**Kick-off memo: 1 m switch stacking cable**

Our customers stack network switches in racks and join them in a ring. They need a cable, plugged at both ends, that carries data between two switches. Technicians swap it by hand from the rear aisle, without tools, while the stack runs.

**Volume and cost:** 100,000 a year, at a works cost of 18 dollars or less.

**The port (fixed)**
- It takes a nose 21 x 6.6 mm and 32 mm long; its flat face stops the plug.
- A pad under the nose's root, 1 mm high, 9.3 mm long, with sloping flanks and a crest narrowing from 14 to 7 mm, sets which way up.
- Over the last 8 mm the nose's sides are open and its floor is 16.6 mm wide.
- The socket takes a 1.0 mm board edge, 18 mm wide and 1 mm behind the nose's tip, with 19 contacts a face at 0.8 mm. It pushes back with up to 40 N.
- Two M3 x 0.5 nuts start 2 mm behind the port's face, on a diagonal 19.8 mm across and 13.4 mm up.

**Targets**
- 0.95 to 1.05 m between plug bodies; 300 g at most.
- Plug body within 30 x 22 mm; nothing rigid more than 90 mm out from the port's face.
- Bends of 40 mm radius.
- 90 N pull on the cable, 100 N sideways on a plug body, 0.5 N m at each nut.
- Four lanes each way at 10 Gb/s, 100 ±10 ohm.
- The switch reads the cable's type, length and serial number, and supplies 3.3 V and at most 50 mW. Ground connects first, then supply, then signals.
- Indoors, 0 to 40 °C; CISPR 32 class A emissions.
- No fastening may drop off in the rack. Both ends are protected in shipment.

**Our shop:** we make cable assemblies. A tool may have at most two sideways movements, and the assembly bench has hand tools only, no presses.

# The design

Positions are in mm from the plug's rear face, x toward the nose. The body's seam is at z = 0.

## Design decisions

**1. The nuts set the largest force.** At 0.5 N m an M3 screw pulls about 0.5 / (0.2 x 0.003) = 830 N, so two press the plug on the port with 1,670 N. The 90 N cable pull is small beside that. I add two cases of my own: a loosened screw takes 50 N across its end and a 100 N tug. I allow 0.6 of yield: 133 MPa in zinc, 540 MPa in class 10.9 steel.

**2. Passive copper, because of the 50 mW.** An optical link needs a powered transceiver at each end, typically drawing hundreds of milliwatts or more. Copper needs power only for a small identity memory, 0.02 W. One sits on each card, midway between the lanes: it is 1.1 mm high, and the nose leaves 2.2 - 0.5 = 1.7 mm over the card. Four lanes each way make eight shielded pairs. I choose 30 AWG: 28 AWG has 1.6 times the copper, which 1 m should not need. The jacket is 6.9 mm, so a 40 mm bend radius is 5.8 diameters, which the cable's maker must confirm.

**3. A metal shell in two halves.** A one-piece shell with the card slid in has no seam to shield. But its core needs 2° of draft, which over the 32 mm nose takes 32 x tan 2° = 1.1 mm a side. That is the whole 1.1 mm wall. So the shell splits into a cover and a base.

Each half is zinc, die cast and nickel plated. Aluminium is lighter, but its dies typically wear out after about 100,000 shots, and we need 200,000 of each half a year. Zinc is heavy, so the 300 g limit keeps the body walls to 1.5 mm. The body is 27 x 20 mm.

At x = 44.3 the seam steps down 2.2 mm. The cover then carries the nose's roof and both sides as one channel, and the base closes it with a floor. The sides are 1.8 mm thick near the root, where a sideways knock bends the nose most, and 1.1 mm further forward.

**4. Hooks close the nose, where screws cannot.** An M2 countersunk head is 1.25 mm deep, more than the nose's wall. Instead, a toe on each side of the cover slides 1.5 mm under a hook on the base. The toes have 0.15 mm of play for casting scatter and plating. Four M2 x 12 screws hold the body.

**5. The other half keeps each thumb screw captive.** A retaining ring would add 400,000 parts a year and a fitting job. Instead, a keeper post on the opposite half drops into a turned neck as the shell closes.
- When tight, the tip stands 6 mm past the shoulder. It slides back 7 mm, so the plug seats before a thread engages.
- The neck is 2.4 mm, like the thread's root. At 0.5 N m its shear is 16 x 500 / (π x 2.4³) = 184 MPa, equivalent to 319 MPa in tension. The 830 N pull adds 830 / 4.52 = 184 MPa, which makes 368 MPa together.
- Each case screw's head lies on the side away from its half's thumb screw. The tapped holes lie under the thumb screw and end about 1.3 mm short of its bore.

**6. Hooks also locate the card.** The card floats 0.1 mm in height between ledges, and the two hooks stand in its edge notches. Two flats of 0.5 x 1.0 mm take the socket's 40 N at 40 MPa. One notch is longer and takes a tab, so the card cannot go in upside down. A moulded holder ties the pairs to the card and keeps load off the solder.

**7. The pull goes round the electronics.** A boot moulded on the jacket has a flange behind the rear wall. The pull runs from jacket to boot, wall and thumb screws. The bond carries 90 / (π x 6.9 x 29.8) = 0.14 MPa. A crimped ferrule would need another part and a crimping tool. Instead, the braid is folded back under copper tape wound to 7.5 mm, and saddles in the shell squeeze it to 7.0 mm. Lips overlap the body's seam against radiation.

**8. Shipping cover.** A soft cap grips the nose, and two ears shield the screw tips.

## How each piece is made
- **Cover and base:** hot-chamber die casting, tapping, tumbling, nickel plating. Two slides suffice. Draft is 1° on the body's outside and 2° inside, with none on the shoulder, so both halves bear flat.
- **Thumb screw:** 23MnB4 steel, cold extruded, slot sawn, knurl and thread rolled, neck turned, hardened to class 10.9, zinc plated. One design serves all four places.
- **Card:** six-layer FR4, routed and bevelled, with ground planes between the signal layers.
- **Pair holder:** flame-retardant hot-melt polyamide, listed under its nearest grade, PA6 V0, and moulded at low pressure over the soldered card.
- **Boot:** TPU, moulded over the jacket.
- **Dust cap:** LDPE, moulded along its length.
- **Bought:** eight-pair cable, M2 x 12 screws with locking patch, copper tape, labels, identity memories in a thin SOT-23-5 package, other card components (not in the model yet).

## Order of assembly
1. Cut and strip the cable; mould on the boots.
2. Fold back the braid and wind the tape.
3. Solder the memories and the pairs to the cards, test, and mould the holders.
4. Push a thumb screw into each half from behind.
5. Lay the cable end in the base.
6. Tilt the cover 7°, slide it 2 mm forward so that its toes pass under the hooks, and swing it shut.
7. Drive two case screws from above and two from below.
8. Program the memories, test, label, cap and bag.

## Check against the brief

| Target | Verdict |
|---|---|
| Length | Met: about 0.99 m against 0.95 to 1.05 m, a 0.94 m run plus two 25 mm boots |
| Mass | Estimated at 260 g against 300 g; to be confirmed by adding up the pieces, with the cable maker's weight per metre |
| Port's sizes | Met as drawn for shell and card: nose 21 x 6.6 x 32 mm, pad 9.3 x 1 mm, floor 16.6 mm, board edge 18 x 1.0 mm, screws 19.8 x 13.4 mm apart; castings to be gauged. The 19 fingers a face are still to be drawn |
| Body 30 x 22 mm | Met: 27 x 20 mm |
| 90 mm out from the port | Met with screws drawn back: 50 + 24.5 + 7 = 81.5 mm |
| 40 mm bend | Cable to be confirmed by its maker, at 5.8 diameters; boot to be tested |
| 90 N pull, 40 N socket push | To be tested; stresses above are low |
| 100 N sideways | **Open:** a push up or down at the body's rear edge with the screws loose may pass 133 MPa at the nose root, where the cover's channel alone sees about 100 x 50 / 26 = 190 MPa. The floor's share must be worked out, and the cover thickened inside the root if that is too little; then to be tested |
| 0.5 N m | Met at the neck: 368 MPa against 540; shell to be tested |
| Data rate, impedance, emissions | To be tested |
| Identity and power | Power met: 0.02 W of the 0.05 W allowed for the memory on each card; reading to be tested |
| Contact order | **Missed as drawn:** the fingers are not drawn, and the card's artwork must step them in length, ground longest, then supply, then signals. Which finger carries what, and how long each step is, must be worked out from the port's contact list, which the memo lacks |
| 0 to 40 °C | To be tested; PVC and TPU suit this range |
| Swap by hand | **Missed as drawn:** two knurled screws, then a straight pull, but 0.5 N m on a 6 mm grip takes 0.5 / 0.006 = 83 N of friction at finger and thumb, more than a pinch gives. Before release the thumb screw needs a wider or winged grip, its size to be worked out from the torque fingers can give and then tested; the boot beside it may have to become slimmer, and past 2 x (11 - 6.7) = 8.6 mm across the grip leaves the 30 x 22 mm allowed for the body, so its room beside the port must be checked |
| No fastening drops off | Captive by layout; the 100 N tug is to be tested |
| Both ends protected | **Missed:** one cap is supplied, so the other end has only its bag. A second cap of the same design, which the drawing still lacks, must go on it, 100,000 more a year. How firmly the cap's ribs, squeezed by 0.2 to 0.3 mm a side, hold it on a nose in shipment must first be worked out and tried |
| Tool and bench limits | Met: two slides; hand screwdrivers close the shell |
| 18 dollars | Not costed: quotes for the pieces and the labour must be added up first; served by passive copper, zinc casting, one thumb screw design, and no rings or ferrules |

**Weak spots still open**
- The keeper post is close to its limit: an estimated 128 MPa of 133 at a 100 N tug. That is too near for an estimate, so the post must be worked out closely or thickened. A thicker post would need a longer neck.
- A drawn-back screw struck by 50 N at its end sees 50 x 31.5 / 3.22 = 490 MPa in the shank at the rear wall. Its neck then lies just ahead of the rear bore. If the front bore takes the reaction, the neck sees 1,575 x 18.8 / 28.3 / 1.36 = 770 MPa, over my 540 but under the yield of 900. So the grip must be shortened to about 15 mm when it is redrawn for the fingers: 540 x 1.36 x 28.3 / 18.8 / 50 = 22 mm, less 7 mm of travel. The new screw is then to be tested.
- The floor behind the hooks is 1.1 mm thick and notched, so it may bend if the nose is forced open. The force that bends it has yet to be worked out.
- Toe play may fall to 0.02 mm or rise to 0.22 mm after casting and plating: 0.15 mm, less 0.03 mm for nickel on two faces, ±0.05 mm for each casting. These allowances are my guesses, so the first plated halves must be measured and hooked together.

design.py (build123d, millimetres) builds the pieces and their assembly, and ends with product, the parts list, where each made piece names the folder of its shop programs. Its other words: bodies: what moves as one, the first standing still; joins: how the copies of a body hold; joints: a tree, each at 0 in the pose drawn; flexible: thin and springy; stops: copies that meet at the end of a range; cables: drawn only; order: each copy with the way it comes from, and how far; show: about six seconds of the product at work; stands: false if it is held, hung or bolted down; mounted: what a wall, door or bench holds; part_of: the larger machine; yearly: how many are made in a year; spec: the ratings, loads, sizes and flows of such a product; tools: tool points with their payload.

FILE: design.py
"""Switch stacking cable, 1 m: two die-cast plugs with captive thumb screws, and a dust cap."""
from math import copysign, cos, radians, sin, tan

from build123d import *

# In a plug, x runs from the rear face to the nose, and z = 0 is the seam.

# Shell
BODY_W, BODY_H, BODY_L = 27, 20, 38
SHOULDER_X, SHOULDER_W, SHOULDER_H, FACET_X = 50, 0.8, 1.2, 45  # the land round the nose, which stops at the port's face
NOSE_W, NOSE_H, TIP_X = 21, 6.6, 82  # the stack port's own size, to no open standard
OPEN_X, TIP_CHAMFER, TONGUE_W, TONGUE_LEAD = 74, 1.4, 16.6, 0.5
STEP_X, EDGE_R = 44.3, 0.4
SLOT_X, SLOT_W, SLOT_DEPTH, SLOT_STEP = 23, 4, 2.2, 1.2
KEY_L, KEY_H, KEY_ROOT_W, KEY_TIP_W = 9.3, 1, 14, 7
LABEL_X, LABEL_L, LABEL_W, LABEL_T = 20, 21, 13, 0.1
DRAFT, CORE_DRAFT = 1, 2
WALL, REAR_WALL, NOSE_WALL, INSIDE_R = 1.5, 2, 1.1, 0.4
LIP_X, FRONT_LIP_X, LIP_T, LIP_H = (9, 28), (35.8, STEP_X + 0.4), 0.65, 1
SADDLE_X, SADDLE_L, SADDLE_FLARE = (5.4, 10), 1.5, 26
LEDGE_X, LEDGE_Y, PLAY = 47, 7.7, 0.1
WAIST_X, WAIST_Y = 64.5, 8.7  # the nose's sides are thicker toward its root
CEILING, NOSE_SEAM = BODY_H / 2 - WALL, NOSE_H / 2 - NOSE_WALL
ROOM_Y, CHANNEL_Y = BODY_W / 2 - WALL, NOSE_W / 2 - NOSE_WALL

# Hooks at the nose: the cover goes in tilted, a toe of each side wall under a hook of the base, and swings shut
HOOK_X, HOOK_Z = (71, 73.8), 0.6
HOOK_Y, TOE_X, TOE_Y, TOE_LEAD, TAB_X, COVER_TILT = 8.1, 72.5, 9.2, 0.3, 69.8, 7
TOE_PLAY = 0.15  # under the hook, for the castings' scatter and their nickel
TOE_Z = HOOK_Z + TOE_PLAY
HOOK_SEAT = [(TOE_X, -TOE_Z - TOE_LEAD), (TOE_X - TOE_LEAD, -TOE_Z), (HOOK_X[0] - 0.3, -TOE_Z), (HOOK_X[0] - 0.3, HOOK_Z + 0.2), (OPEN_X, HOOK_Z + 0.5)]

# Case screws, M2 x 12 with the head of ISO 10642, six-lobe sockets and a locking patch on the thread
CASE_X, CASE_Y = (4.7, 32), 10.2
CASE_D, CASE_L, CASE_HEAD, CASE_SINK = 2, 12, 4.5, 4.7
CASE_CLEAR, CASE_PITCH, TAP_END, DRILL_END = 2.4, 0.4, 2.8, 3.6
LUG_L, LUG_Y, SPIGOT_D, SPIGOT_H = 6, 7.4, 4, 2
TAP_DRILL = CASE_D - CASE_PITCH

# Thumb screws, M3 x 0.5 of class 10.9, for the nuts of the stack port
THUMB_Y, THUMB_Z, THUMB_L = 9.9, 6.7, 56
GRIP_D, GRIP_L, GRIP_CHAMFER, KNURLS, KNURL_DEPTH = 6, 24.5, 1.2, 24, 0.18
DRIVE_W, DRIVE_DEPTH = 1, 1.6
THREAD_D, THREAD_PITCH, THREAD_L = 3, 0.5, 10.5
BORE_D, REAR_MOUTH, FRONT_MOUTH, SEAT_D, HEAD_BLEND = 3.4, 3.7, 3.9, 5.6, 0.2
SHANK_D, SHANK_L = 3.2, 44.2
NECK_D, NECK_R, NECK_CONE, FLOAT, ENGAGED = 2.4, 0.2, 0.7, 7, 4  # the neck is as thick as the thread's root
KEEPER_X, KEEPER_Y, KEEPER_H, KEEPER_LOW, GUIDE_Z = (17, 19), (7.5, 11.5), 7.7, 6.1, 3.9
BLANK_D = THREAD_D - 0.65 * THREAD_PITCH
BORES = ((REAR_MOUTH, 0, CASE_X[0] + LUG_L / 2 + 0.7), (FRONT_MOUTH, SHOULDER_X, CASE_X[1] - LUG_L / 2 - 0.7))
NECK_X = (KEEPER_X[0] - 0.5, KEEPER_X[1] + PLAY + FLOAT)

# Paddle card, 38 fingers at 0.8 for the socket of the stack port
CARD_X, CARD_W, CARD_T, CARD_BEVEL, CARD_CHAMFER = (39, 81), 18, 1, 0.3, 0.5
FINGERS, PITCH = 19, 0.8
CARD_REAR_W, CARD_HEAD_X, ANCHOR_X, ANCHOR_L, ANCHOR_W = 16.6, 67.5, 42.5, 3, 2
NOTCH_Y, NOTCH_R, PAD_X = HOOK_Y - PLAY, 0.5, (46, 48.4)
MEMORY_X, MEMORY = 58, (2.9, 2.8, 1.1)  # identity memory, thin SOT-23-5, measured over its leads

# Cable and boot
CABLE_D = 6.9
BOOT_L, BOOT_W, BOOT_H, BOOT_R, BOOT_D, BOOT_END_D = 25, 12.4, 14, 4.5, 12, 11.6
COLLAR_L, COLLAR_H, ROOT_L, ROUND_FROM = 1.2, 15, 4, 12
FLEX_FROM, FLEX_PITCH, FLEX_ROWS, FLEX_W, FLEX_D, BRIDGE_W = 14.5, 3.5, 3, 1.1, 9, 1.6
BOOT_NECK_D, FLANGE_X, FLANGE_W, FLANGE_H = 10, (2.35, 4.8), 14.4, 13.4
BAND_X, BAND_D, BAND_PINCH = (FLANGE_X[1], 13), 7.5, 0.5  # the band is wound to a gauge, within 0.1
PAIR_W, PAIR_T, WIRE_D, DRAIN_D, LAY_R = 2.3, 1.1, 0.26, 0.18, 2.15
PAIR_Y, PAIR_Z, STRIP_X = (4.5 * PITCH, 7.5 * PITCH), (CARD_T + PAIR_T) / 2, PAD_X[0] - 1

# Pair holder: a thick step round the pairs and the card's edges, a thin one over the solder joints
HOLDER_X = CARD_X[0] + 0.5
HOLDER_STEPS = ((PAD_X[0], 18.6, 4.8), (PAD_X[1] + 1.6, 15, 3))  # front end, width, height

# Dust cap, which pushes onto a nose for shipping
CAP_W, CAP_H, CAP_L, CAP_R, CAP_DRAFT = 24.6, 9.6, 32.5, 1.2, 0.5
CAP_NOTCH_W, CAP_NOTCH_L, EAR_W, EAR_H, EAR_L = 15, 9.4, 4.6, 9.2, 9
CAP_WALL, CAP_PLAY, CAP_RIB_R, CAP_RIB_Y, CAP_GRIP = 1.25, 0.4, 0.6, 5.5, 0.2

UP, DOWN = (Align.CENTER, Align.CENTER, Align.MIN), (Align.CENTER, Align.CENTER, Align.MAX)


def rib(x, y, root, tip, corner=0.3):
    """A drafted block from z = root to z = tip; x and y are its spans at the tip."""
    with BuildPart() as block:
        with BuildSketch(Plane.XY.offset(tip)), Locations((sum(x) / 2, sum(y) / 2)):
            RectangleRounded(x[1] - x[0], abs(y[1] - y[0]), corner)
        extrude(amount=root - tip)
        draft(block.faces().sort_by(Axis.Z)[1:-1], Plane.XY.offset(tip), CORE_DRAFT if tip > root else -CORE_DRAFT)
    return block.part


def both_sides(*corners):
    """The corners of an outline that is symmetric about the x axis, from those on its +y side."""
    return [(x, -y) for x, y in corners] + list(reversed(corners))


def past_seam(nose_seam):
    """All that lies beyond the stepped seam of a half. Each half is drawn with its outer face up."""
    step = STEP_X - copysign(PLAY, nose_seam)
    with BuildPart() as beyond:
        with BuildSketch(Plane.XZ):
            Polygon((-50, -50), (150, -50), (150, nose_seam), (step + 0.2, nose_seam), (step, 0), (-50, 0), align=None)
        extrude(amount=50, both=True)
    return beyond.part


def body_outside():
    """The body of either half, with its slope and corner facets."""
    with BuildPart() as body:
        with BuildSketch(Plane.XY.offset(-NOSE_SEAM)):
            Polygon(*both_sides((0, BODY_W / 2), (FACET_X, BODY_W / 2), (SHOULDER_X, NOSE_W / 2 + SHOULDER_W)), align=None)
        extrude(amount=BODY_H / 2 + NOSE_SEAM)
        # The shoulder has no draft, so that both halves bear flat on the port
        draft(body.faces().filter_by(Axis.Z, reverse=True).sort_by(Axis.X)[:-1], Plane.XY.offset(-NOSE_SEAM), DRAFT)
        with BuildSketch(Plane.XZ):
            Polygon((BODY_L, BODY_H / 2), (SHOULDER_X, NOSE_H / 2 + SHOULDER_H), (SHOULDER_X, BODY_H / 2), align=None)
        extrude(amount=BODY_W, both=True, mode=Mode.SUBTRACT)
        fillet([e for e in body.edges() if e.center().Z > 0 and e.center().X < FACET_X - 1 and abs(e.center().X - BODY_L) > 0.1], EDGE_R)
        with BuildSketch(Plane.YZ), Locations((THUMB_Y, THUMB_Z)):  # square seat for the grip on the drafted rear face
            Circle(SEAT_D / 2)
        extrude(amount=REAR_WALL / 2)
    return body.part


def cover_outside():
    with BuildPart() as cover:
        with BuildSketch(Plane.XY.offset(-NOSE_SEAM)):
            Polygon(*both_sides((FACET_X, NOSE_W / 2), (TIP_X - TIP_CHAMFER, NOSE_W / 2), (TIP_X, NOSE_W / 2 - TIP_CHAMFER)), align=None)
        extrude(amount=NOSE_H / 2 + NOSE_SEAM, taper=DRAFT)
        fillet(cover.edges().group_by(Axis.Z)[-1], EDGE_R)
        add(body_outside())
        # Slot in the roof, with a step at its rear end
        for start, depth in ((SLOT_X, SLOT_DEPTH / 2), (SLOT_X + SLOT_STEP, SLOT_DEPTH)):
            grow = (SLOT_DEPTH - depth) * tan(radians(CORE_DRAFT))
            add(rib((start, SHOULDER_X), (-SLOT_W / 2 - grow, SLOT_W / 2 + grow), BODY_H / 2, BODY_H / 2 - depth), mode=Mode.SUBTRACT)
    return cover.part


def base_outside():
    with BuildPart() as base:
        with BuildSketch(Plane.XY.offset(NOSE_SEAM)):
            Polygon(*both_sides((FACET_X, NOSE_W / 2), (OPEN_X, NOSE_W / 2), (OPEN_X, TONGUE_W / 2), (TIP_X - TIP_CHAMFER, TONGUE_W / 2),
                                (TIP_X, TONGUE_W / 2 - TIP_CHAMFER)), align=None)
        extrude(amount=NOSE_WALL)
        draft(base.faces().filter_by(Axis.Z, reverse=True), Plane.XY.offset(NOSE_SEAM), CORE_DRAFT)
        chamfer(base.edges().group_by(Axis.Z)[-1].sort_by(Axis.X)[-3:], TONGUE_LEAD)  # the tip and both its corners
        # Key pad: the plug enters its port one way up only
        for z, flank in ((0, 2 * KEY_H), (KEY_H, 0)):
            with BuildSketch(Plane.XY.offset(NOSE_H / 2 + z)):
                Polygon(*both_sides((SHOULDER_X - 2, KEY_ROOT_W / 2 + flank / 4), (SHOULDER_X + 2, KEY_ROOT_W / 2 + flank / 4),
                                    (SHOULDER_X + KEY_L - z / 2, KEY_TIP_W / 2 + flank)), align=None)
        loft()
        add(body_outside())
        with BuildSketch(Plane.XY.offset(BODY_H / 2)), Locations((LABEL_X, 0)):
            RectangleRounded(LABEL_L + 1, LABEL_W + 1, 2)
        extrude(amount=-2 * LABEL_T, mode=Mode.SUBTRACT)
    return base.part


def thumb_bore(mouth_d, mouth, end):
    """A tapered bore for the thumb screw, from its mouth to its end along x."""
    with BuildPart() as bore:
        with Locations(Plane((mouth, THUMB_Y, THUMB_Z), z_dir=(end - mouth, 0, 0))):
            Cone(mouth_d / 2, BORE_D / 2, abs(end - mouth), align=UP)
    return bore.part


def shell_room(*more_ribs):
    """The hollow of either half, round its lugs, screw guide, saddles and keeper"""
    grow = KEEPER_H * tan(radians(CORE_DRAFT))
    with BuildPart() as room:
        with BuildSketch(Plane.XY.offset(-NOSE_SEAM)):
            Polygon(*both_sides((REAR_WALL, ROOM_Y), (FACET_X - 0.3, ROOM_Y), (SHOULDER_X - 0.3, WAIST_Y), (WAIST_X, WAIST_Y),
                                (WAIST_X + 2, CHANNEL_Y), (TIP_X + 1, CHANNEL_Y)), align=None)
        extrude(amount=CEILING + NOSE_SEAM, taper=CORE_DRAFT)
        with BuildSketch(Plane.XZ):
            Polygon((BODY_L - 0.4, CEILING), (SHOULDER_X - 0.9, NOSE_SEAM), (TIP_X + 1, NOSE_SEAM), (TIP_X + 1, CEILING), align=None)
        extrude(amount=BODY_W, both=True, mode=Mode.SUBTRACT)
        for y in (-1, 1):
            add(rib((0, CASE_X[0] + LUG_L / 2), (y * LUG_Y, y * BODY_W), CEILING, 0), mode=Mode.SUBTRACT)
            add(rib((CASE_X[1] - LUG_L / 2, CASE_X[1] + LUG_L / 2), (y * LUG_Y, y * BODY_W), CEILING, 0), mode=Mode.SUBTRACT)
        add(rib((CASE_X[1], SHOULDER_X), (LUG_Y, BODY_W), CEILING, GUIDE_Z), mode=Mode.SUBTRACT)
        for x in SADDLE_X:
            add(rib((x, x + SADDLE_L), (-LUG_Y - 0.3, LUG_Y + 0.3), CEILING, 0), mode=Mode.SUBTRACT)
        add(rib((KEEPER_X[0] - grow, KEEPER_X[1] + grow), (grow - KEEPER_Y[0], -BODY_W), CEILING, 0), mode=Mode.SUBTRACT)
        for more in more_ribs:
            add(more, mode=Mode.SUBTRACT)
        fillet([e for e in room.edges().group_by(Axis.Z)[-1] if e.center().X < BODY_L - 0.5], INSIDE_R)
    return room.part


def shell_half(outside, room, nose_seam):
    """What cover and base share. On +y: thumb screw, tapped spigots and lip; on -y: countersinks, rebate and keeper."""
    with BuildPart() as half:
        add(outside)
        add(room, mode=Mode.SUBTRACT)
        add(past_seam(nose_seam), mode=Mode.SUBTRACT)
        # Lip and rebate overlap the seam between the lugs, against radiation
        add(rib(LIP_X, (ROOM_Y, ROOM_Y + LIP_T), 0, -LIP_H))
        add(rib((LIP_X[0] - 0.2, LIP_X[1] + 0.2), (0.5 - ROOM_Y, -ROOM_Y - LIP_T - PLAY), 0, LIP_H + 0.15), mode=Mode.SUBTRACT)
        # The keeper reaches over the seam into the neck of the other half's thumb screw
        add(rib(KEEPER_X, (-KEEPER_Y[0], -KEEPER_Y[1]), LIP_H + 0.2, -KEEPER_H))
        with BuildSketch(Plane.YZ.offset(NECK_X[0])), Locations((-THUMB_Y, -THUMB_Z)):
            Circle(NECK_D / 2 + PLAY)
            with Locations((NECK_D / 2 + PLAY, 0)):  # open toward its tip; the prong by the wall is cut short
                Rectangle(SEAT_D, SHANK_D, align=Align.MAX)
            with Locations((0, THUMB_Z - KEEPER_LOW)):
                Rectangle(SHANK_D, SHANK_D, align=Align.MAX)
        extrude(amount=NECK_X[1] - NECK_X[0], mode=Mode.SUBTRACT)
        with BuildSketch(Plane.YZ):  # seat for the boot
            Circle(BOOT_NECK_D / 2)
        extrude(amount=FLANGE_X[0] + 0.5, mode=Mode.SUBTRACT)
        # The saddles pinch the foil band to earth the braid; their mouths flare wider than the band
        with BuildSketch(Plane.YZ.offset(FLANGE_X[1] - 0.5)):
            r, flare = (BAND_D - BAND_PINCH) / 2, radians(SADDLE_FLARE)
            Circle(r)
            Trapezoid(2 * r / cos(flare), r * sin(flare), 90 - SADDLE_FLARE, align=(Align.CENTER, Align.MIN))
        extrude(amount=BAND_X[1] - BAND_X[0], mode=Mode.SUBTRACT)
        add([thumb_bore(*bore) for bore in BORES], mode=Mode.SUBTRACT)
        # Case screws: tapped spigots on one side, their sockets on the other
        with Locations(*[(x, CASE_Y) for x in CASE_X]):
            Cone(SPIGOT_D / 2 - 0.07, SPIGOT_D / 2, SPIGOT_H, align=DOWN)
            with Locations((0, 0, TAP_END)):
                Cylinder(CASE_D / 2, TAP_END + SPIGOT_H, align=DOWN, mode=Mode.SUBTRACT)
            Cylinder(TAP_DRILL / 2, DRILL_END, align=UP, mode=Mode.SUBTRACT)
        with Locations(*[(x, -CASE_Y) for x in CASE_X]):
            Cone(SPIGOT_D / 2 + PLAY, SPIGOT_D / 2 + PLAY - 0.08, SPIGOT_H + 0.2, align=UP, mode=Mode.SUBTRACT)
            with Locations((0, 0, BODY_H / 2)):
                CounterSinkHole(CASE_CLEAR / 2, CASE_SINK / 2, BODY_H / 2, 90)
    return half.part


def make_cover():
    with BuildPart() as room:
        add(shell_room(rib((SLOT_X - WALL, SHOULDER_X), (-SLOT_W / 2 - WALL, SLOT_W / 2 + WALL), CEILING, CEILING - SLOT_DEPTH)))  # floor under the slot
        for y in (-1, 1):  # ledges over the card
            add(rib((LEDGE_X, HOOK_X[0] - 0.5), (y * LEDGE_Y, y * BODY_W), CEILING, CARD_T / 2 + PLAY), mode=Mode.SUBTRACT)
        # The sides are open at the tip, and each ends in a toe under the seat for its hook
        with BuildSketch(Plane.XZ):
            Polygon((TOE_X - PLAY, -NOSE_SEAM), *HOOK_SEAT, (OPEN_X + PLAY, NOSE_SEAM), (TIP_X + 1, NOSE_SEAM), (TIP_X + 1, -NOSE_SEAM), align=None)
        extrude(amount=NOSE_W, both=True)
    with BuildPart() as cover:
        add(shell_half(cover_outside(), room.part, -NOSE_SEAM))
        for y in (-1, 1):  # front lips overlap the seam and its step
            add(rib(FRONT_LIP_X, (y * ROOM_Y, y * (ROOM_Y + LIP_T)), 0, -NOSE_SEAM))
    return cover.part


def toe_pockets():
    """The hollow under each hook, cored through a notch in the floor's edge"""
    return [rib((HOOK_X[0] - 0.4, TOE_X + 2 * PLAY), (y * TOE_Y, y * (NOSE_W / 2 + 1)), NOSE_H / 2, HOOK_Z) for y in (-1, 1)]


def make_base():
    with BuildPart() as base:
        feet = [rib((LEDGE_X - 0.3, SHOULDER_X), (y * (LEDGE_Y - 0.3), y * BODY_W), CEILING, NOSE_SEAM) for y in (-1, 1)]  # tie the ledges to the slope
        add(shell_half(base_outside(), shell_room(*feet), NOSE_SEAM))
        for y in (-1, 1):
            # Rebate for the cover's front lip, and a ledge under the card that laps the nose's seam
            add(rib((FRONT_LIP_X[0] - 0.2, FRONT_LIP_X[1] + 0.2), (y * (ROOM_Y - 1), y * (ROOM_Y + LIP_T + PLAY)), 0, NOSE_SEAM + 0.15), mode=Mode.SUBTRACT)
            add(rib((LEDGE_X, OPEN_X - 1), (y * LEDGE_Y, y * (WAIST_Y - 2 * PLAY)), NOSE_SEAM, CARD_T / 2))
            add(rib(HOOK_X, (y * HOOK_Y, y * (NOSE_W / 2 - 0.15)), NOSE_SEAM, -HOOK_Z, 0.4))  # the hook also stands in the card's notch
        # A tab behind one hook keeps the card from going in upside down
        add(rib((TAB_X, TOE_X), (HOOK_Y, TOE_Y - 2 * PLAY), NOSE_SEAM, PLAY - CARD_T / 2, 0.4))
        add(toe_pockets(), mode=Mode.SUBTRACT)
    return base.part


def make_thumb_screw():
    with BuildPart() as screw:
        with BuildSketch():  # grip with a straight knurl
            Polygon(*[Vector(GRIP_D / 2 - k % 2 * KNURL_DEPTH, 0).rotate(Axis.Z, 180 * k / KNURLS) for k in range(2 * KNURLS)], align=None)
        extrude(amount=GRIP_L)
        with BuildSketch(Plane.XZ):
            Polygon((GRIP_D / 2 - GRIP_CHAMFER, GRIP_L), (GRIP_D / 2 + 0.1, GRIP_L - GRIP_CHAMFER - 0.1), (GRIP_D / 2 + 0.1, GRIP_L), align=None)
        revolve(axis=Axis.Z, mode=Mode.SUBTRACT)
        with Locations((0, 0, GRIP_L)):  # driver slot
            Box(GRIP_D + 1, DRIVE_W, 2 * DRIVE_DEPTH, mode=Mode.SUBTRACT)
        with BuildSketch(Plane.XZ) as shank:
            neck = (SHANK_D / 2, -NECK_X[1]), (NECK_D / 2, -NECK_X[1]), (NECK_D / 2, -NECK_X[0]), (SHANK_D / 2, NECK_CONE - NECK_X[0])
            Polygon((0, 0), (0, -THUMB_L), (THREAD_D / 2 - 0.35, -THUMB_L), (THREAD_D / 2, 0.35 - THUMB_L), (THREAD_D / 2, THREAD_L - THUMB_L),
                    (BLANK_D / 2, THREAD_L - THUMB_L), (BLANK_D / 2, -SHANK_L - 0.5), (SHANK_D / 2, -SHANK_L), *neck,
                    (SHANK_D / 2, -HEAD_BLEND), (SHANK_D / 2 + HEAD_BLEND, 0), align=None)
            fillet(shank.vertices().sort_by_distance(neck[1])[0], NECK_R)
        revolve(axis=Axis.Z)
    return screw.part


def make_case_screw():
    with BuildPart() as screw:
        with BuildSketch(Plane.XZ):
            Polygon((0, 0), (0, -CASE_L), (CASE_D / 2 - 0.2, -CASE_L), (CASE_D / 2, 0.2 - CASE_L), (CASE_D / 2, (CASE_D - CASE_HEAD) / 2), (CASE_HEAD / 2, 0), align=None)
        revolve(axis=Axis.Z)
        with BuildSketch():  # six-lobe socket, T6
            Circle(0.88)
            with PolarLocations(0.95, 6):
                Circle(0.32, mode=Mode.SUBTRACT)
        extrude(amount=-0.8, mode=Mode.SUBTRACT)
    return screw.part

def make_card():
    with BuildPart() as card:
        with BuildSketch() as outline:
            Polygon(*both_sides((CARD_X[0], CARD_REAR_W / 2), (CARD_HEAD_X - 2, CARD_REAR_W / 2), (CARD_HEAD_X, CARD_W / 2), (CARD_X[1], CARD_W / 2)), align=None)
            fillet(outline.vertices().group_by(Axis.X)[1], 2 * NOTCH_R)
            chamfer(outline.vertices().group_by(Axis.X)[-1], CARD_CHAMFER)
            for y, start in ((1, HOOK_X[0]), (-1, TAB_X)):  # notches for the hooks, one of them longer for the tab
                with Locations(((start + HOOK_X[1]) / 2, y * CARD_W / 2)):
                    RectangleRounded(HOOK_X[1] - start + 2 * PLAY, CARD_W - 2 * NOTCH_Y, NOTCH_R, mode=Mode.SUBTRACT)
            with Locations((ANCHOR_X, 0)):  # the pair holder keys through this slot
                SlotOverall(ANCHOR_L, ANCHOR_W, mode=Mode.SUBTRACT)
        extrude(amount=CARD_T)
        chamfer(card.edges().filter_by(Axis.Y).group_by(Axis.X)[-1], CARD_BEVEL)
    return card.part


def make_memory():
    with BuildPart() as memory:
        Box(*MEMORY, align=UP)
    return memory.part

def bare_wires():
    """Two conductors and a drain from each pair to their pads"""
    with BuildPart() as wires:
        for y in PAIR_Y:
            for d, start, pad in ((WIRE_D, 0.4, 0.5 * PITCH), (WIRE_D, -0.4, -0.5 * PITCH), (DRAIN_D, -0.9, -1.5 * PITCH)):
                z = (CARD_T + d) / 2 - 0.02  # bedded in its solder
                with BuildLine():
                    FilletPolyline((STRIP_X, y + start, PAIR_Z), (STRIP_X + 0.3, y + start, PAIR_Z), (PAD_X[0] + 0.3, y + pad, z), (PAD_X[1] - 0.3, y + pad, z), radius=0.5)
                with BuildSketch(Plane.YZ.offset(STRIP_X)), Locations((y + start, PAIR_Z)):
                    Circle(d / 2)
                sweep()
        mirror(about=Plane.XZ)
        mirror(about=Plane.XY)
    return wires.part


def make_cable_end():
    """The stripped end of the bought cable. Its pairs lie two in the middle and six round them, and fan out to four on each face of the card"""
    lay = [(LAY_R * sin(radians(turn)), LAY_R * cos(radians(turn)), -turn) for turn in (-60, 0, 60)] + [(0, PAIR_T / 2 + 0.01, 0)]
    with BuildPart() as pairs:
        for (y, z, turn), lane in zip(lay, (-PAIR_Y[1], PAIR_Y[0], PAIR_Y[1], -PAIR_Y[0])):
            for k, share in enumerate((0, 0.15, 0.4, 0.72, 1)):
                with BuildSketch(Plane.YZ.offset(BAND_X[1] + (CARD_X[0] - BAND_X[1]) * k / 4)), Locations((y + (lane - y) * share, z + (PAIR_Z - z) * share)):
                    SlotOverall(PAIR_W, PAIR_T, rotation=turn * (1 - share ** 2))
            loft()
            with BuildSketch(Plane.YZ.offset(CARD_X[0])), Locations((lane, PAIR_Z)):
                SlotOverall(PAIR_W, PAIR_T)
            extrude(amount=STRIP_X - CARD_X[0])
    with BuildPart() as end:
        with BuildSketch(Plane.YZ.offset(-BOOT_L)):
            Circle(CABLE_D / 2)
        extrude(amount=BOOT_L + BAND_X[1])
        # Each transmit pair lies opposite the receive pair of its lane, so that they change places at the other plug
        add([pairs.part, pairs.part.mirror(Plane.XY), bare_wires()])
    return end.part


def termination(start):
    """The card with its wires, and its pairs from x = start. Neighbouring pairs are one ribbon, without the valleys between them"""
    with BuildPart() as wired:
        with BuildSketch(Plane.YZ.offset(start)), GridLocations(sum(PAIR_Y), 0, 2, 1):
            RectangleRounded(PAIR_Y[1] - PAIR_Y[0] + PAIR_W, CARD_T + 2 * PAIR_T, PAIR_T / 2)
        extrude(amount=STRIP_X - start)
        add([Pos(0, 0, -CARD_T / 2) * make_card(), bare_wires()])
    return wired.part


def make_pair_holder():  # moulded over card, pairs and solder joints, so that no load goes through the bare wires
    with BuildPart() as holder:
        for end, width, height in HOLDER_STEPS:
            with BuildSketch(), Locations((end, 0)):
                RectangleRounded(end - HOLDER_X, width, 0.6, align=(Align.MAX, Align.CENTER))
            extrude(amount=height / 2, both=True, taper=DRAFT)
        add(termination(CARD_X[0]), mode=Mode.SUBTRACT)
    return holder.part


def make_foil_band():  # copper tape over the folded braid, as wound; the saddles press it into the jacket
    with BuildPart() as band:
        with BuildSketch(Plane.YZ.offset(BAND_X[0])):
            Circle(BAND_D / 2)
            Circle(CABLE_D / 2, mode=Mode.SUBTRACT)
        extrude(amount=BAND_X[1] - BAND_X[0])
    return band.part


def make_boot():
    with BuildPart() as boot:
        for x, w, h, r in ((COLLAR_L, BOOT_W, BOOT_H, BOOT_R), (ROOT_L, BOOT_W, BOOT_H, BOOT_R), (ROUND_FROM, BOOT_D, BOOT_D, BOOT_D / 2 - 0.1),
                           (BOOT_L, BOOT_END_D, BOOT_END_D, BOOT_END_D / 2 - 0.1)):
            with BuildSketch(Plane.YZ.offset(-x)):
                RectangleRounded(w, h, r)
        loft(ruled=True)
        with BuildSketch(Plane.YZ):
            RectangleRounded(BOOT_W + 0.6, COLLAR_H, BOOT_R - 1)
        extrude(amount=-COLLAR_L)
        # Rows of slots let it bend; their bridges stand upright and level in turn
        for row in range(FLEX_ROWS):
            with BuildSketch(Plane.YZ.offset(-FLEX_FROM - row * FLEX_PITCH)):
                Circle(BOOT_D)
                Circle(FLEX_D / 2, mode=Mode.SUBTRACT)
                Rectangle(BRIDGE_W, 3 * BOOT_D, rotation=90 * row, mode=Mode.SUBTRACT)
            extrude(amount=FLEX_W / 2, both=True, mode=Mode.SUBTRACT)
        # Neck and flange lock it in the rear wall, and the lugs keep the flange from turning
        with BuildSketch(Plane.YZ):
            Circle(BOOT_NECK_D / 2)
        extrude(amount=FLANGE_X[0])
        with BuildSketch(Plane.YZ.offset(FLANGE_X[0])):
            RectangleRounded(FLANGE_W, FLANGE_H, 2)
        extrude(amount=FLANGE_X[1] - FLANGE_X[0])
        with BuildSketch(Plane.YZ):
            Circle(CABLE_D / 2)
        extrude(amount=BOOT_L, both=True, mode=Mode.SUBTRACT)
    return boot.part


def make_label():
    with BuildPart() as label:
        with BuildSketch():
            RectangleRounded(LABEL_L, LABEL_W, 1.5)
        extrude(amount=LABEL_T)
    return label.part


def cap_outside():
    """The cap stands on its mouth, with an ear for each thumb screw."""
    with BuildPart() as cap:
        with BuildSketch():
            RectangleRounded(CAP_W, CAP_H, CAP_R)
        extrude(amount=CAP_L, taper=CAP_DRAFT)
        fillet(cap.edges().group_by(Axis.Z)[-1], 0.8)
        for turn in (0, 180):
            with BuildSketch(), Locations(Rot(0, 0, turn) * Pos((CAP_W - EAR_W) / 2, EAR_H / 2)):
                RectangleRounded(EAR_W, EAR_H, 0.6)
            extrude(amount=EAR_L, taper=CAP_DRAFT)
    return cap.part


def make_dust_cap():
    with BuildPart() as room:
        with BuildSketch():
            RectangleRounded(NOSE_W + 2 * CAP_PLAY, NOSE_H + 2 * CAP_PLAY, 0.7)
        extrude(amount=CAP_L - CAP_WALL, taper=CAP_DRAFT)
        fillet(room.edges().group_by(Axis.Z)[-1], 0.3)
        # Four tapered ribs with a round lead-in grip the nose by 0.2 to 0.3 a side
        with Locations((0, 0, 2 * CAP_NOTCH_L)), GridLocations(2 * CAP_RIB_Y, NOSE_H + 2 * (CAP_RIB_R - CAP_GRIP), 2, 2):
            Sphere(CAP_RIB_R, mode=Mode.SUBTRACT)
            Cone(CAP_RIB_R, CAP_RIB_R + CAP_L * tan(radians(CAP_DRAFT)), CAP_L, align=UP, mode=Mode.SUBTRACT)
    with BuildPart() as cap:
        add(cap_outside())
        add(room.part, mode=Mode.SUBTRACT)
        with BuildSketch(), Locations((0, -CAP_H / 2)):  # notch for the key pad
            Rectangle(CAP_NOTCH_W, CAP_H - 2 * CAP_WALL)
        extrude(amount=CAP_NOTCH_L, taper=CAP_DRAFT, mode=Mode.SUBTRACT)
        for turn in (0, 180):  # channels over the screw tips
            with BuildSketch(), Locations(Rot(0, 0, turn) * Pos(THUMB_Y, THUMB_Z)):
                Circle(BORE_D / 2)
                with Locations((0, -0.8)):
                    Rectangle(EAR_W, EAR_W, align=(Align.MAX, Align.MIN))
            extrude(amount=EAR_L - CAP_WALL, taper=CAP_DRAFT, mode=Mode.SUBTRACT)
    return cap.part


NEAR_TURN, NEAR_PITCH, FAR_AT, CAP_AT, CAP_LEAN = -11.5, 1.5, (147.3, 116), (-16, -10.8, 12.6), 2
NEAR_FLOOR = Rot(0, 0, NEAR_TURN)
NEAR = NEAR_FLOOR * Pos(BODY_L, 0, 0) * Rot(0, NEAR_PITCH, 0) * Pos(-BODY_L, 0, BODY_H / 2)
FAR = Pos(*FAR_AT, BODY_H / 2) * Rot(0, 0, -90)
PLUGS = (NEAR, FAR)
CAP_PLACE = NEAR_FLOOR * Location(Plane(CAP_AT, x_dir=(0, 0, 1), z_dir=(-1, 0, 0))) * Rot(0, -CAP_DRAFT, -CAP_LEAN)
HALVES = [plug * Rot(turn, 0, 0) for plug in PLUGS for turn in (0, 180)]  # cover side, then base side, of each plug
CABLE_RUN = [(-82, 35), (-135, 77), (-178, 134), (-201, 216), (-191, 282), (-148, 354), (-92, 393), (-23, 404), (51, 389), (106, 350), (136, 292), (146, 215)]

if __name__ == "__main__":
    cover, base, thumb_screw, case_screw, card = make_cover(), make_base(), make_thumb_screw(), make_case_screw(), make_card()
    cable_end, pair_holder, foil_band, boot, label = make_cable_end(), make_pair_holder(), make_foil_band(), make_boot(), make_label()
    memory = make_memory()
    assembly = Compound(children=[
        *[plug * cover for plug in PLUGS],  # Cover
        *[plug * Rot(180, 0, 0) * base for plug in PLUGS],  # Base
        *[half * Pos(0, THUMB_Y, THUMB_Z) * Rot(0, -90, 0) * thumb_screw for half in HALVES],  # Thumb screw
        *[half * Pos(x, -CASE_Y, BODY_H / 2 - (CASE_SINK - CASE_HEAD) / 2) * case_screw for half in HALVES for x in CASE_X],  # Case screw
        *[plug * Pos(0, 0, -CARD_T / 2) * card for plug in PLUGS],  # Paddle card
        *[plug * Pos(MEMORY_X, 0, CARD_T / 2) * memory for plug in PLUGS],  # Memory
        *[plug * cable_end for plug in PLUGS],  # Cable end
        *[plug * pair_holder for plug in PLUGS],  # Pair holder
        *[plug * foil_band for plug in PLUGS],  # Foil band
        *[plug * boot for plug in PLUGS],  # Boot
        *[plug * Pos(LABEL_X, 0, LABEL_T - BODY_H / 2) * label for plug in PLUGS],  # Label
        CAP_PLACE * make_dust_cap(),  # Dust cap-1
    ])


def spot(place, x, y=0, z=0):
    return list((place * Pos(x, y, z)).position)


def way(place, x, y=0, z=0):
    return list((place * Pos(x, y, z)).position - place.position)


def plug_steps(n):
    """Plug n, 1 or 2: the cable's end is terminated, each half takes its thumb screw, and the halves are hooked together and screwed shut round it."""
    plug, upper, lower = PLUGS[n - 1], 2 * n - 1, 2 * n
    back, ahead, up, down = way(plug, -1), way(plug, 1), way(plug, 0, 0, 1), way(plug, 0, 0, -1)
    return [
        {"group": f"base {n}", "steps": [{"put": [f"Base-{n}"]}, {"put": [f"Thumb screw-{lower}"], "from": back, "travel": 60}]},
        {"group": f"cover {n}", "steps": [{"put": [f"Cover-{n}"]}, {"put": [f"Thumb screw-{upper}"], "from": back, "travel": 60}]},
        {"group": f"plug {n}", "steps": [
            {"put": [f"Cable end-{n}"]},
            {"put": [f"Boot-{n}"], "from": back, "travel": 35},
            {"put": [f"Foil band-{n}"], "in_place": "wound"},
            {"put": [f"Paddle card-{n}"], "from": ahead, "travel": 20},
            {"put": [f"Memory-{n}"], "from": up, "travel": 10},
            {"put": [f"Pair holder-{n}"], "from": up, "travel": 10},
            {"put": [f"@base {n}"], "from": down, "travel": 20},
            {"put": [f"@cover {n}"], "turn": {"at": spot(plug, HOOK_X[0], 0, -HOOK_Z), "axis": way(plug, 0, 1), "angle": COVER_TILT},
             "path": [way(plug * Rot(0, COVER_TILT, 0), -2), way(plug, 0, 0, 25)]},
            {"put": [f"Case screw-{2 * upper - k}" for k in (1, 0)], "from": up, "travel": 15},
            {"put": [f"Case screw-{2 * lower - k}" for k in (1, 0)], "from": down, "travel": 15},
            {"put": [f"Label-{n}"], "from": down, "travel": 5}]},
        {"put": [f"@plug {n}"], "from": [0, 0, 1], "travel": 30}]


SCREWS = range(1, 5)
TAPPED = [{"male": False, "d": CASE_D, "pitch": CASE_PITCH, "from": [x, CASE_Y, -SPIGOT_H], "to": [x, CASE_Y, TAP_END]} for x in CASE_X]

product = {
    "name": "Switch stacking cable, 1 m",
    "yearly": 100000,
    "pieces": {
        "Cover": {"folder": "cover", "material": "zinc", "finish": "nickel", "threads": TAPPED},
        "Base": {"folder": "base", "material": "zinc", "finish": "nickel", "threads": TAPPED},
        "Thumb screw": {"folder": "thumb_screw", "material": "bolt steel 23MnB4", "finish": "zinc steel"},
        "Case screw": {"bought": "ISO10642 M2x12", "finish": "nickel"},  # bought with six-lobe socket and locking patch
        "Paddle card": {"folder": "paddle_card", "material": "FR4", "finish": "green"},
        "Memory": {"bought": "serial EEPROM, thin SOT-23-5", "material": "FR4", "finish": "black plastic", "grams": 0.02},  # epoxy, under its nearest material
        "Cable end": {"bought": "twinax cable 8 pair 30 AWG 100 ohm, stripped end", "material": "PVC", "finish": "black rubber", "grams": 3},
        "Pair holder": {"folder": "pair_holder", "material": "PA6 V0", "finish": "amber plastic"},
        "Foil band": {"bought": "copper foil tape, wound", "material": "copper", "finish": "copper", "grams": 0.3, "flexible": True},
        "Boot": {"folder": "boot", "material": "TPU", "finish": "black rubber"},
        "Label": {"bought": "blank polyester label 21 x 13", "material": "PET", "finish": "white plastic", "grams": 0.04},
        "Dust cap": {"folder": "dust_cap", "material": "LDPE", "finish": "black plastic"},
    },
    "bodies": {"plugs": [], **{f"thumb screw {k}": [f"Thumb screw-{k}"] for k in SCREWS}},
    "joins": [join for n in (1, 2) for join in (
        [f"Boot-{n}", f"Cable end-{n}", "overmould"], [f"Foil band-{n}", f"Cable end-{n}", "glue"], [f"Cable end-{n}", f"Paddle card-{n}", "solder"],
        [f"Memory-{n}", f"Paddle card-{n}", "solder"],
        [f"Pair holder-{n}", f"Paddle card-{n}", "overmould"], [f"Pair holder-{n}", f"Cable end-{n}", "overmould"], [f"Label-{n}", f"Base-{n}", "glue"])],
    # Once a screw is in the port's nut, its turn and slide are coupled at 0.5 a turn, and thread friction holds it
    "joints": [{"name": f"screw {k}", "type": "turn-slide", "on": "plugs", "moves": f"thumb screw {k}", "at": spot(half, 0, THUMB_Y, THUMB_Z),
                "axis": way(half, 1), "range": [-FLOAT, 0]} for k, half in zip(SCREWS, HALVES)],
    "stops": [{"joint": f"screw {k}.slide", "at": at, "between": [f"Thumb screw-{k}", half]}
              for k, own, other in zip(SCREWS, ("Cover-1", "Base-1", "Cover-2", "Base-2"), ("Base-1", "Cover-1", "Base-2", "Cover-2")) for at, half in ((0, own), (-FLOAT, other))],
    "cables": [{"d": CABLE_D, "finish": "black rubber", "through": [
        ["plugs", spot(NEAR, -BOOT_L), way(NEAR, -1)], *[["plugs", [x, y, CABLE_D / 2]] for x, y in CABLE_RUN], ["plugs", spot(FAR, -BOOT_L), way(FAR, 1)]]}],
    "order": [*plug_steps(1), *plug_steps(2), {"put": ["Dust cap-1"], "from": way(NEAR_FLOOR, -1), "travel": 20}],
    "show": [{"move": {f"screw {k}.slide": -FLOAT for k in SCREWS}, "seconds": 1.2},
             {"move": {f"screw {k}.slide": -ENGAGED for k in SCREWS}, "seconds": 0.6},
             *[{"move": {f"screw {k}.{how}": to for k in turn for how, to in (("slide", 0), ("turn", 360 * ENGAGED / THREAD_PITCH))}, "seconds": 2.1}
               for turn in ((1, 3), (2, 4))]],
    "part_of": "switch stack",
    "stands": False,
    "mounted": ["Cover-1", "Cover-2"],
    "spec": {"volts": 3.3, "watts": 0.02, "grams": 260, "mates": [["Thumb screw-3", "M3"]],
             # Both screws of a plug release it, and the hand grips cover and base together
             "swap": {"pull": way(FAR, -1), "grip": "Cover-2", "release": "screw 3", "tools": False, "undo": ["Thumb screw-3", "Thumb screw-4"]},
             "loads": [{"on": "Cable end-2", "newtons": 90, "way": way(FAR, -1)},  # a pull on the cable
                       {"on": "Paddle card-2", "newtons": 40, "way": way(FAR, -1), "at": spot(FAR, CARD_X[1])},  # the socket's contacts
                       {"joint": "screw 3", "newton_metres": 0.5}]},
}
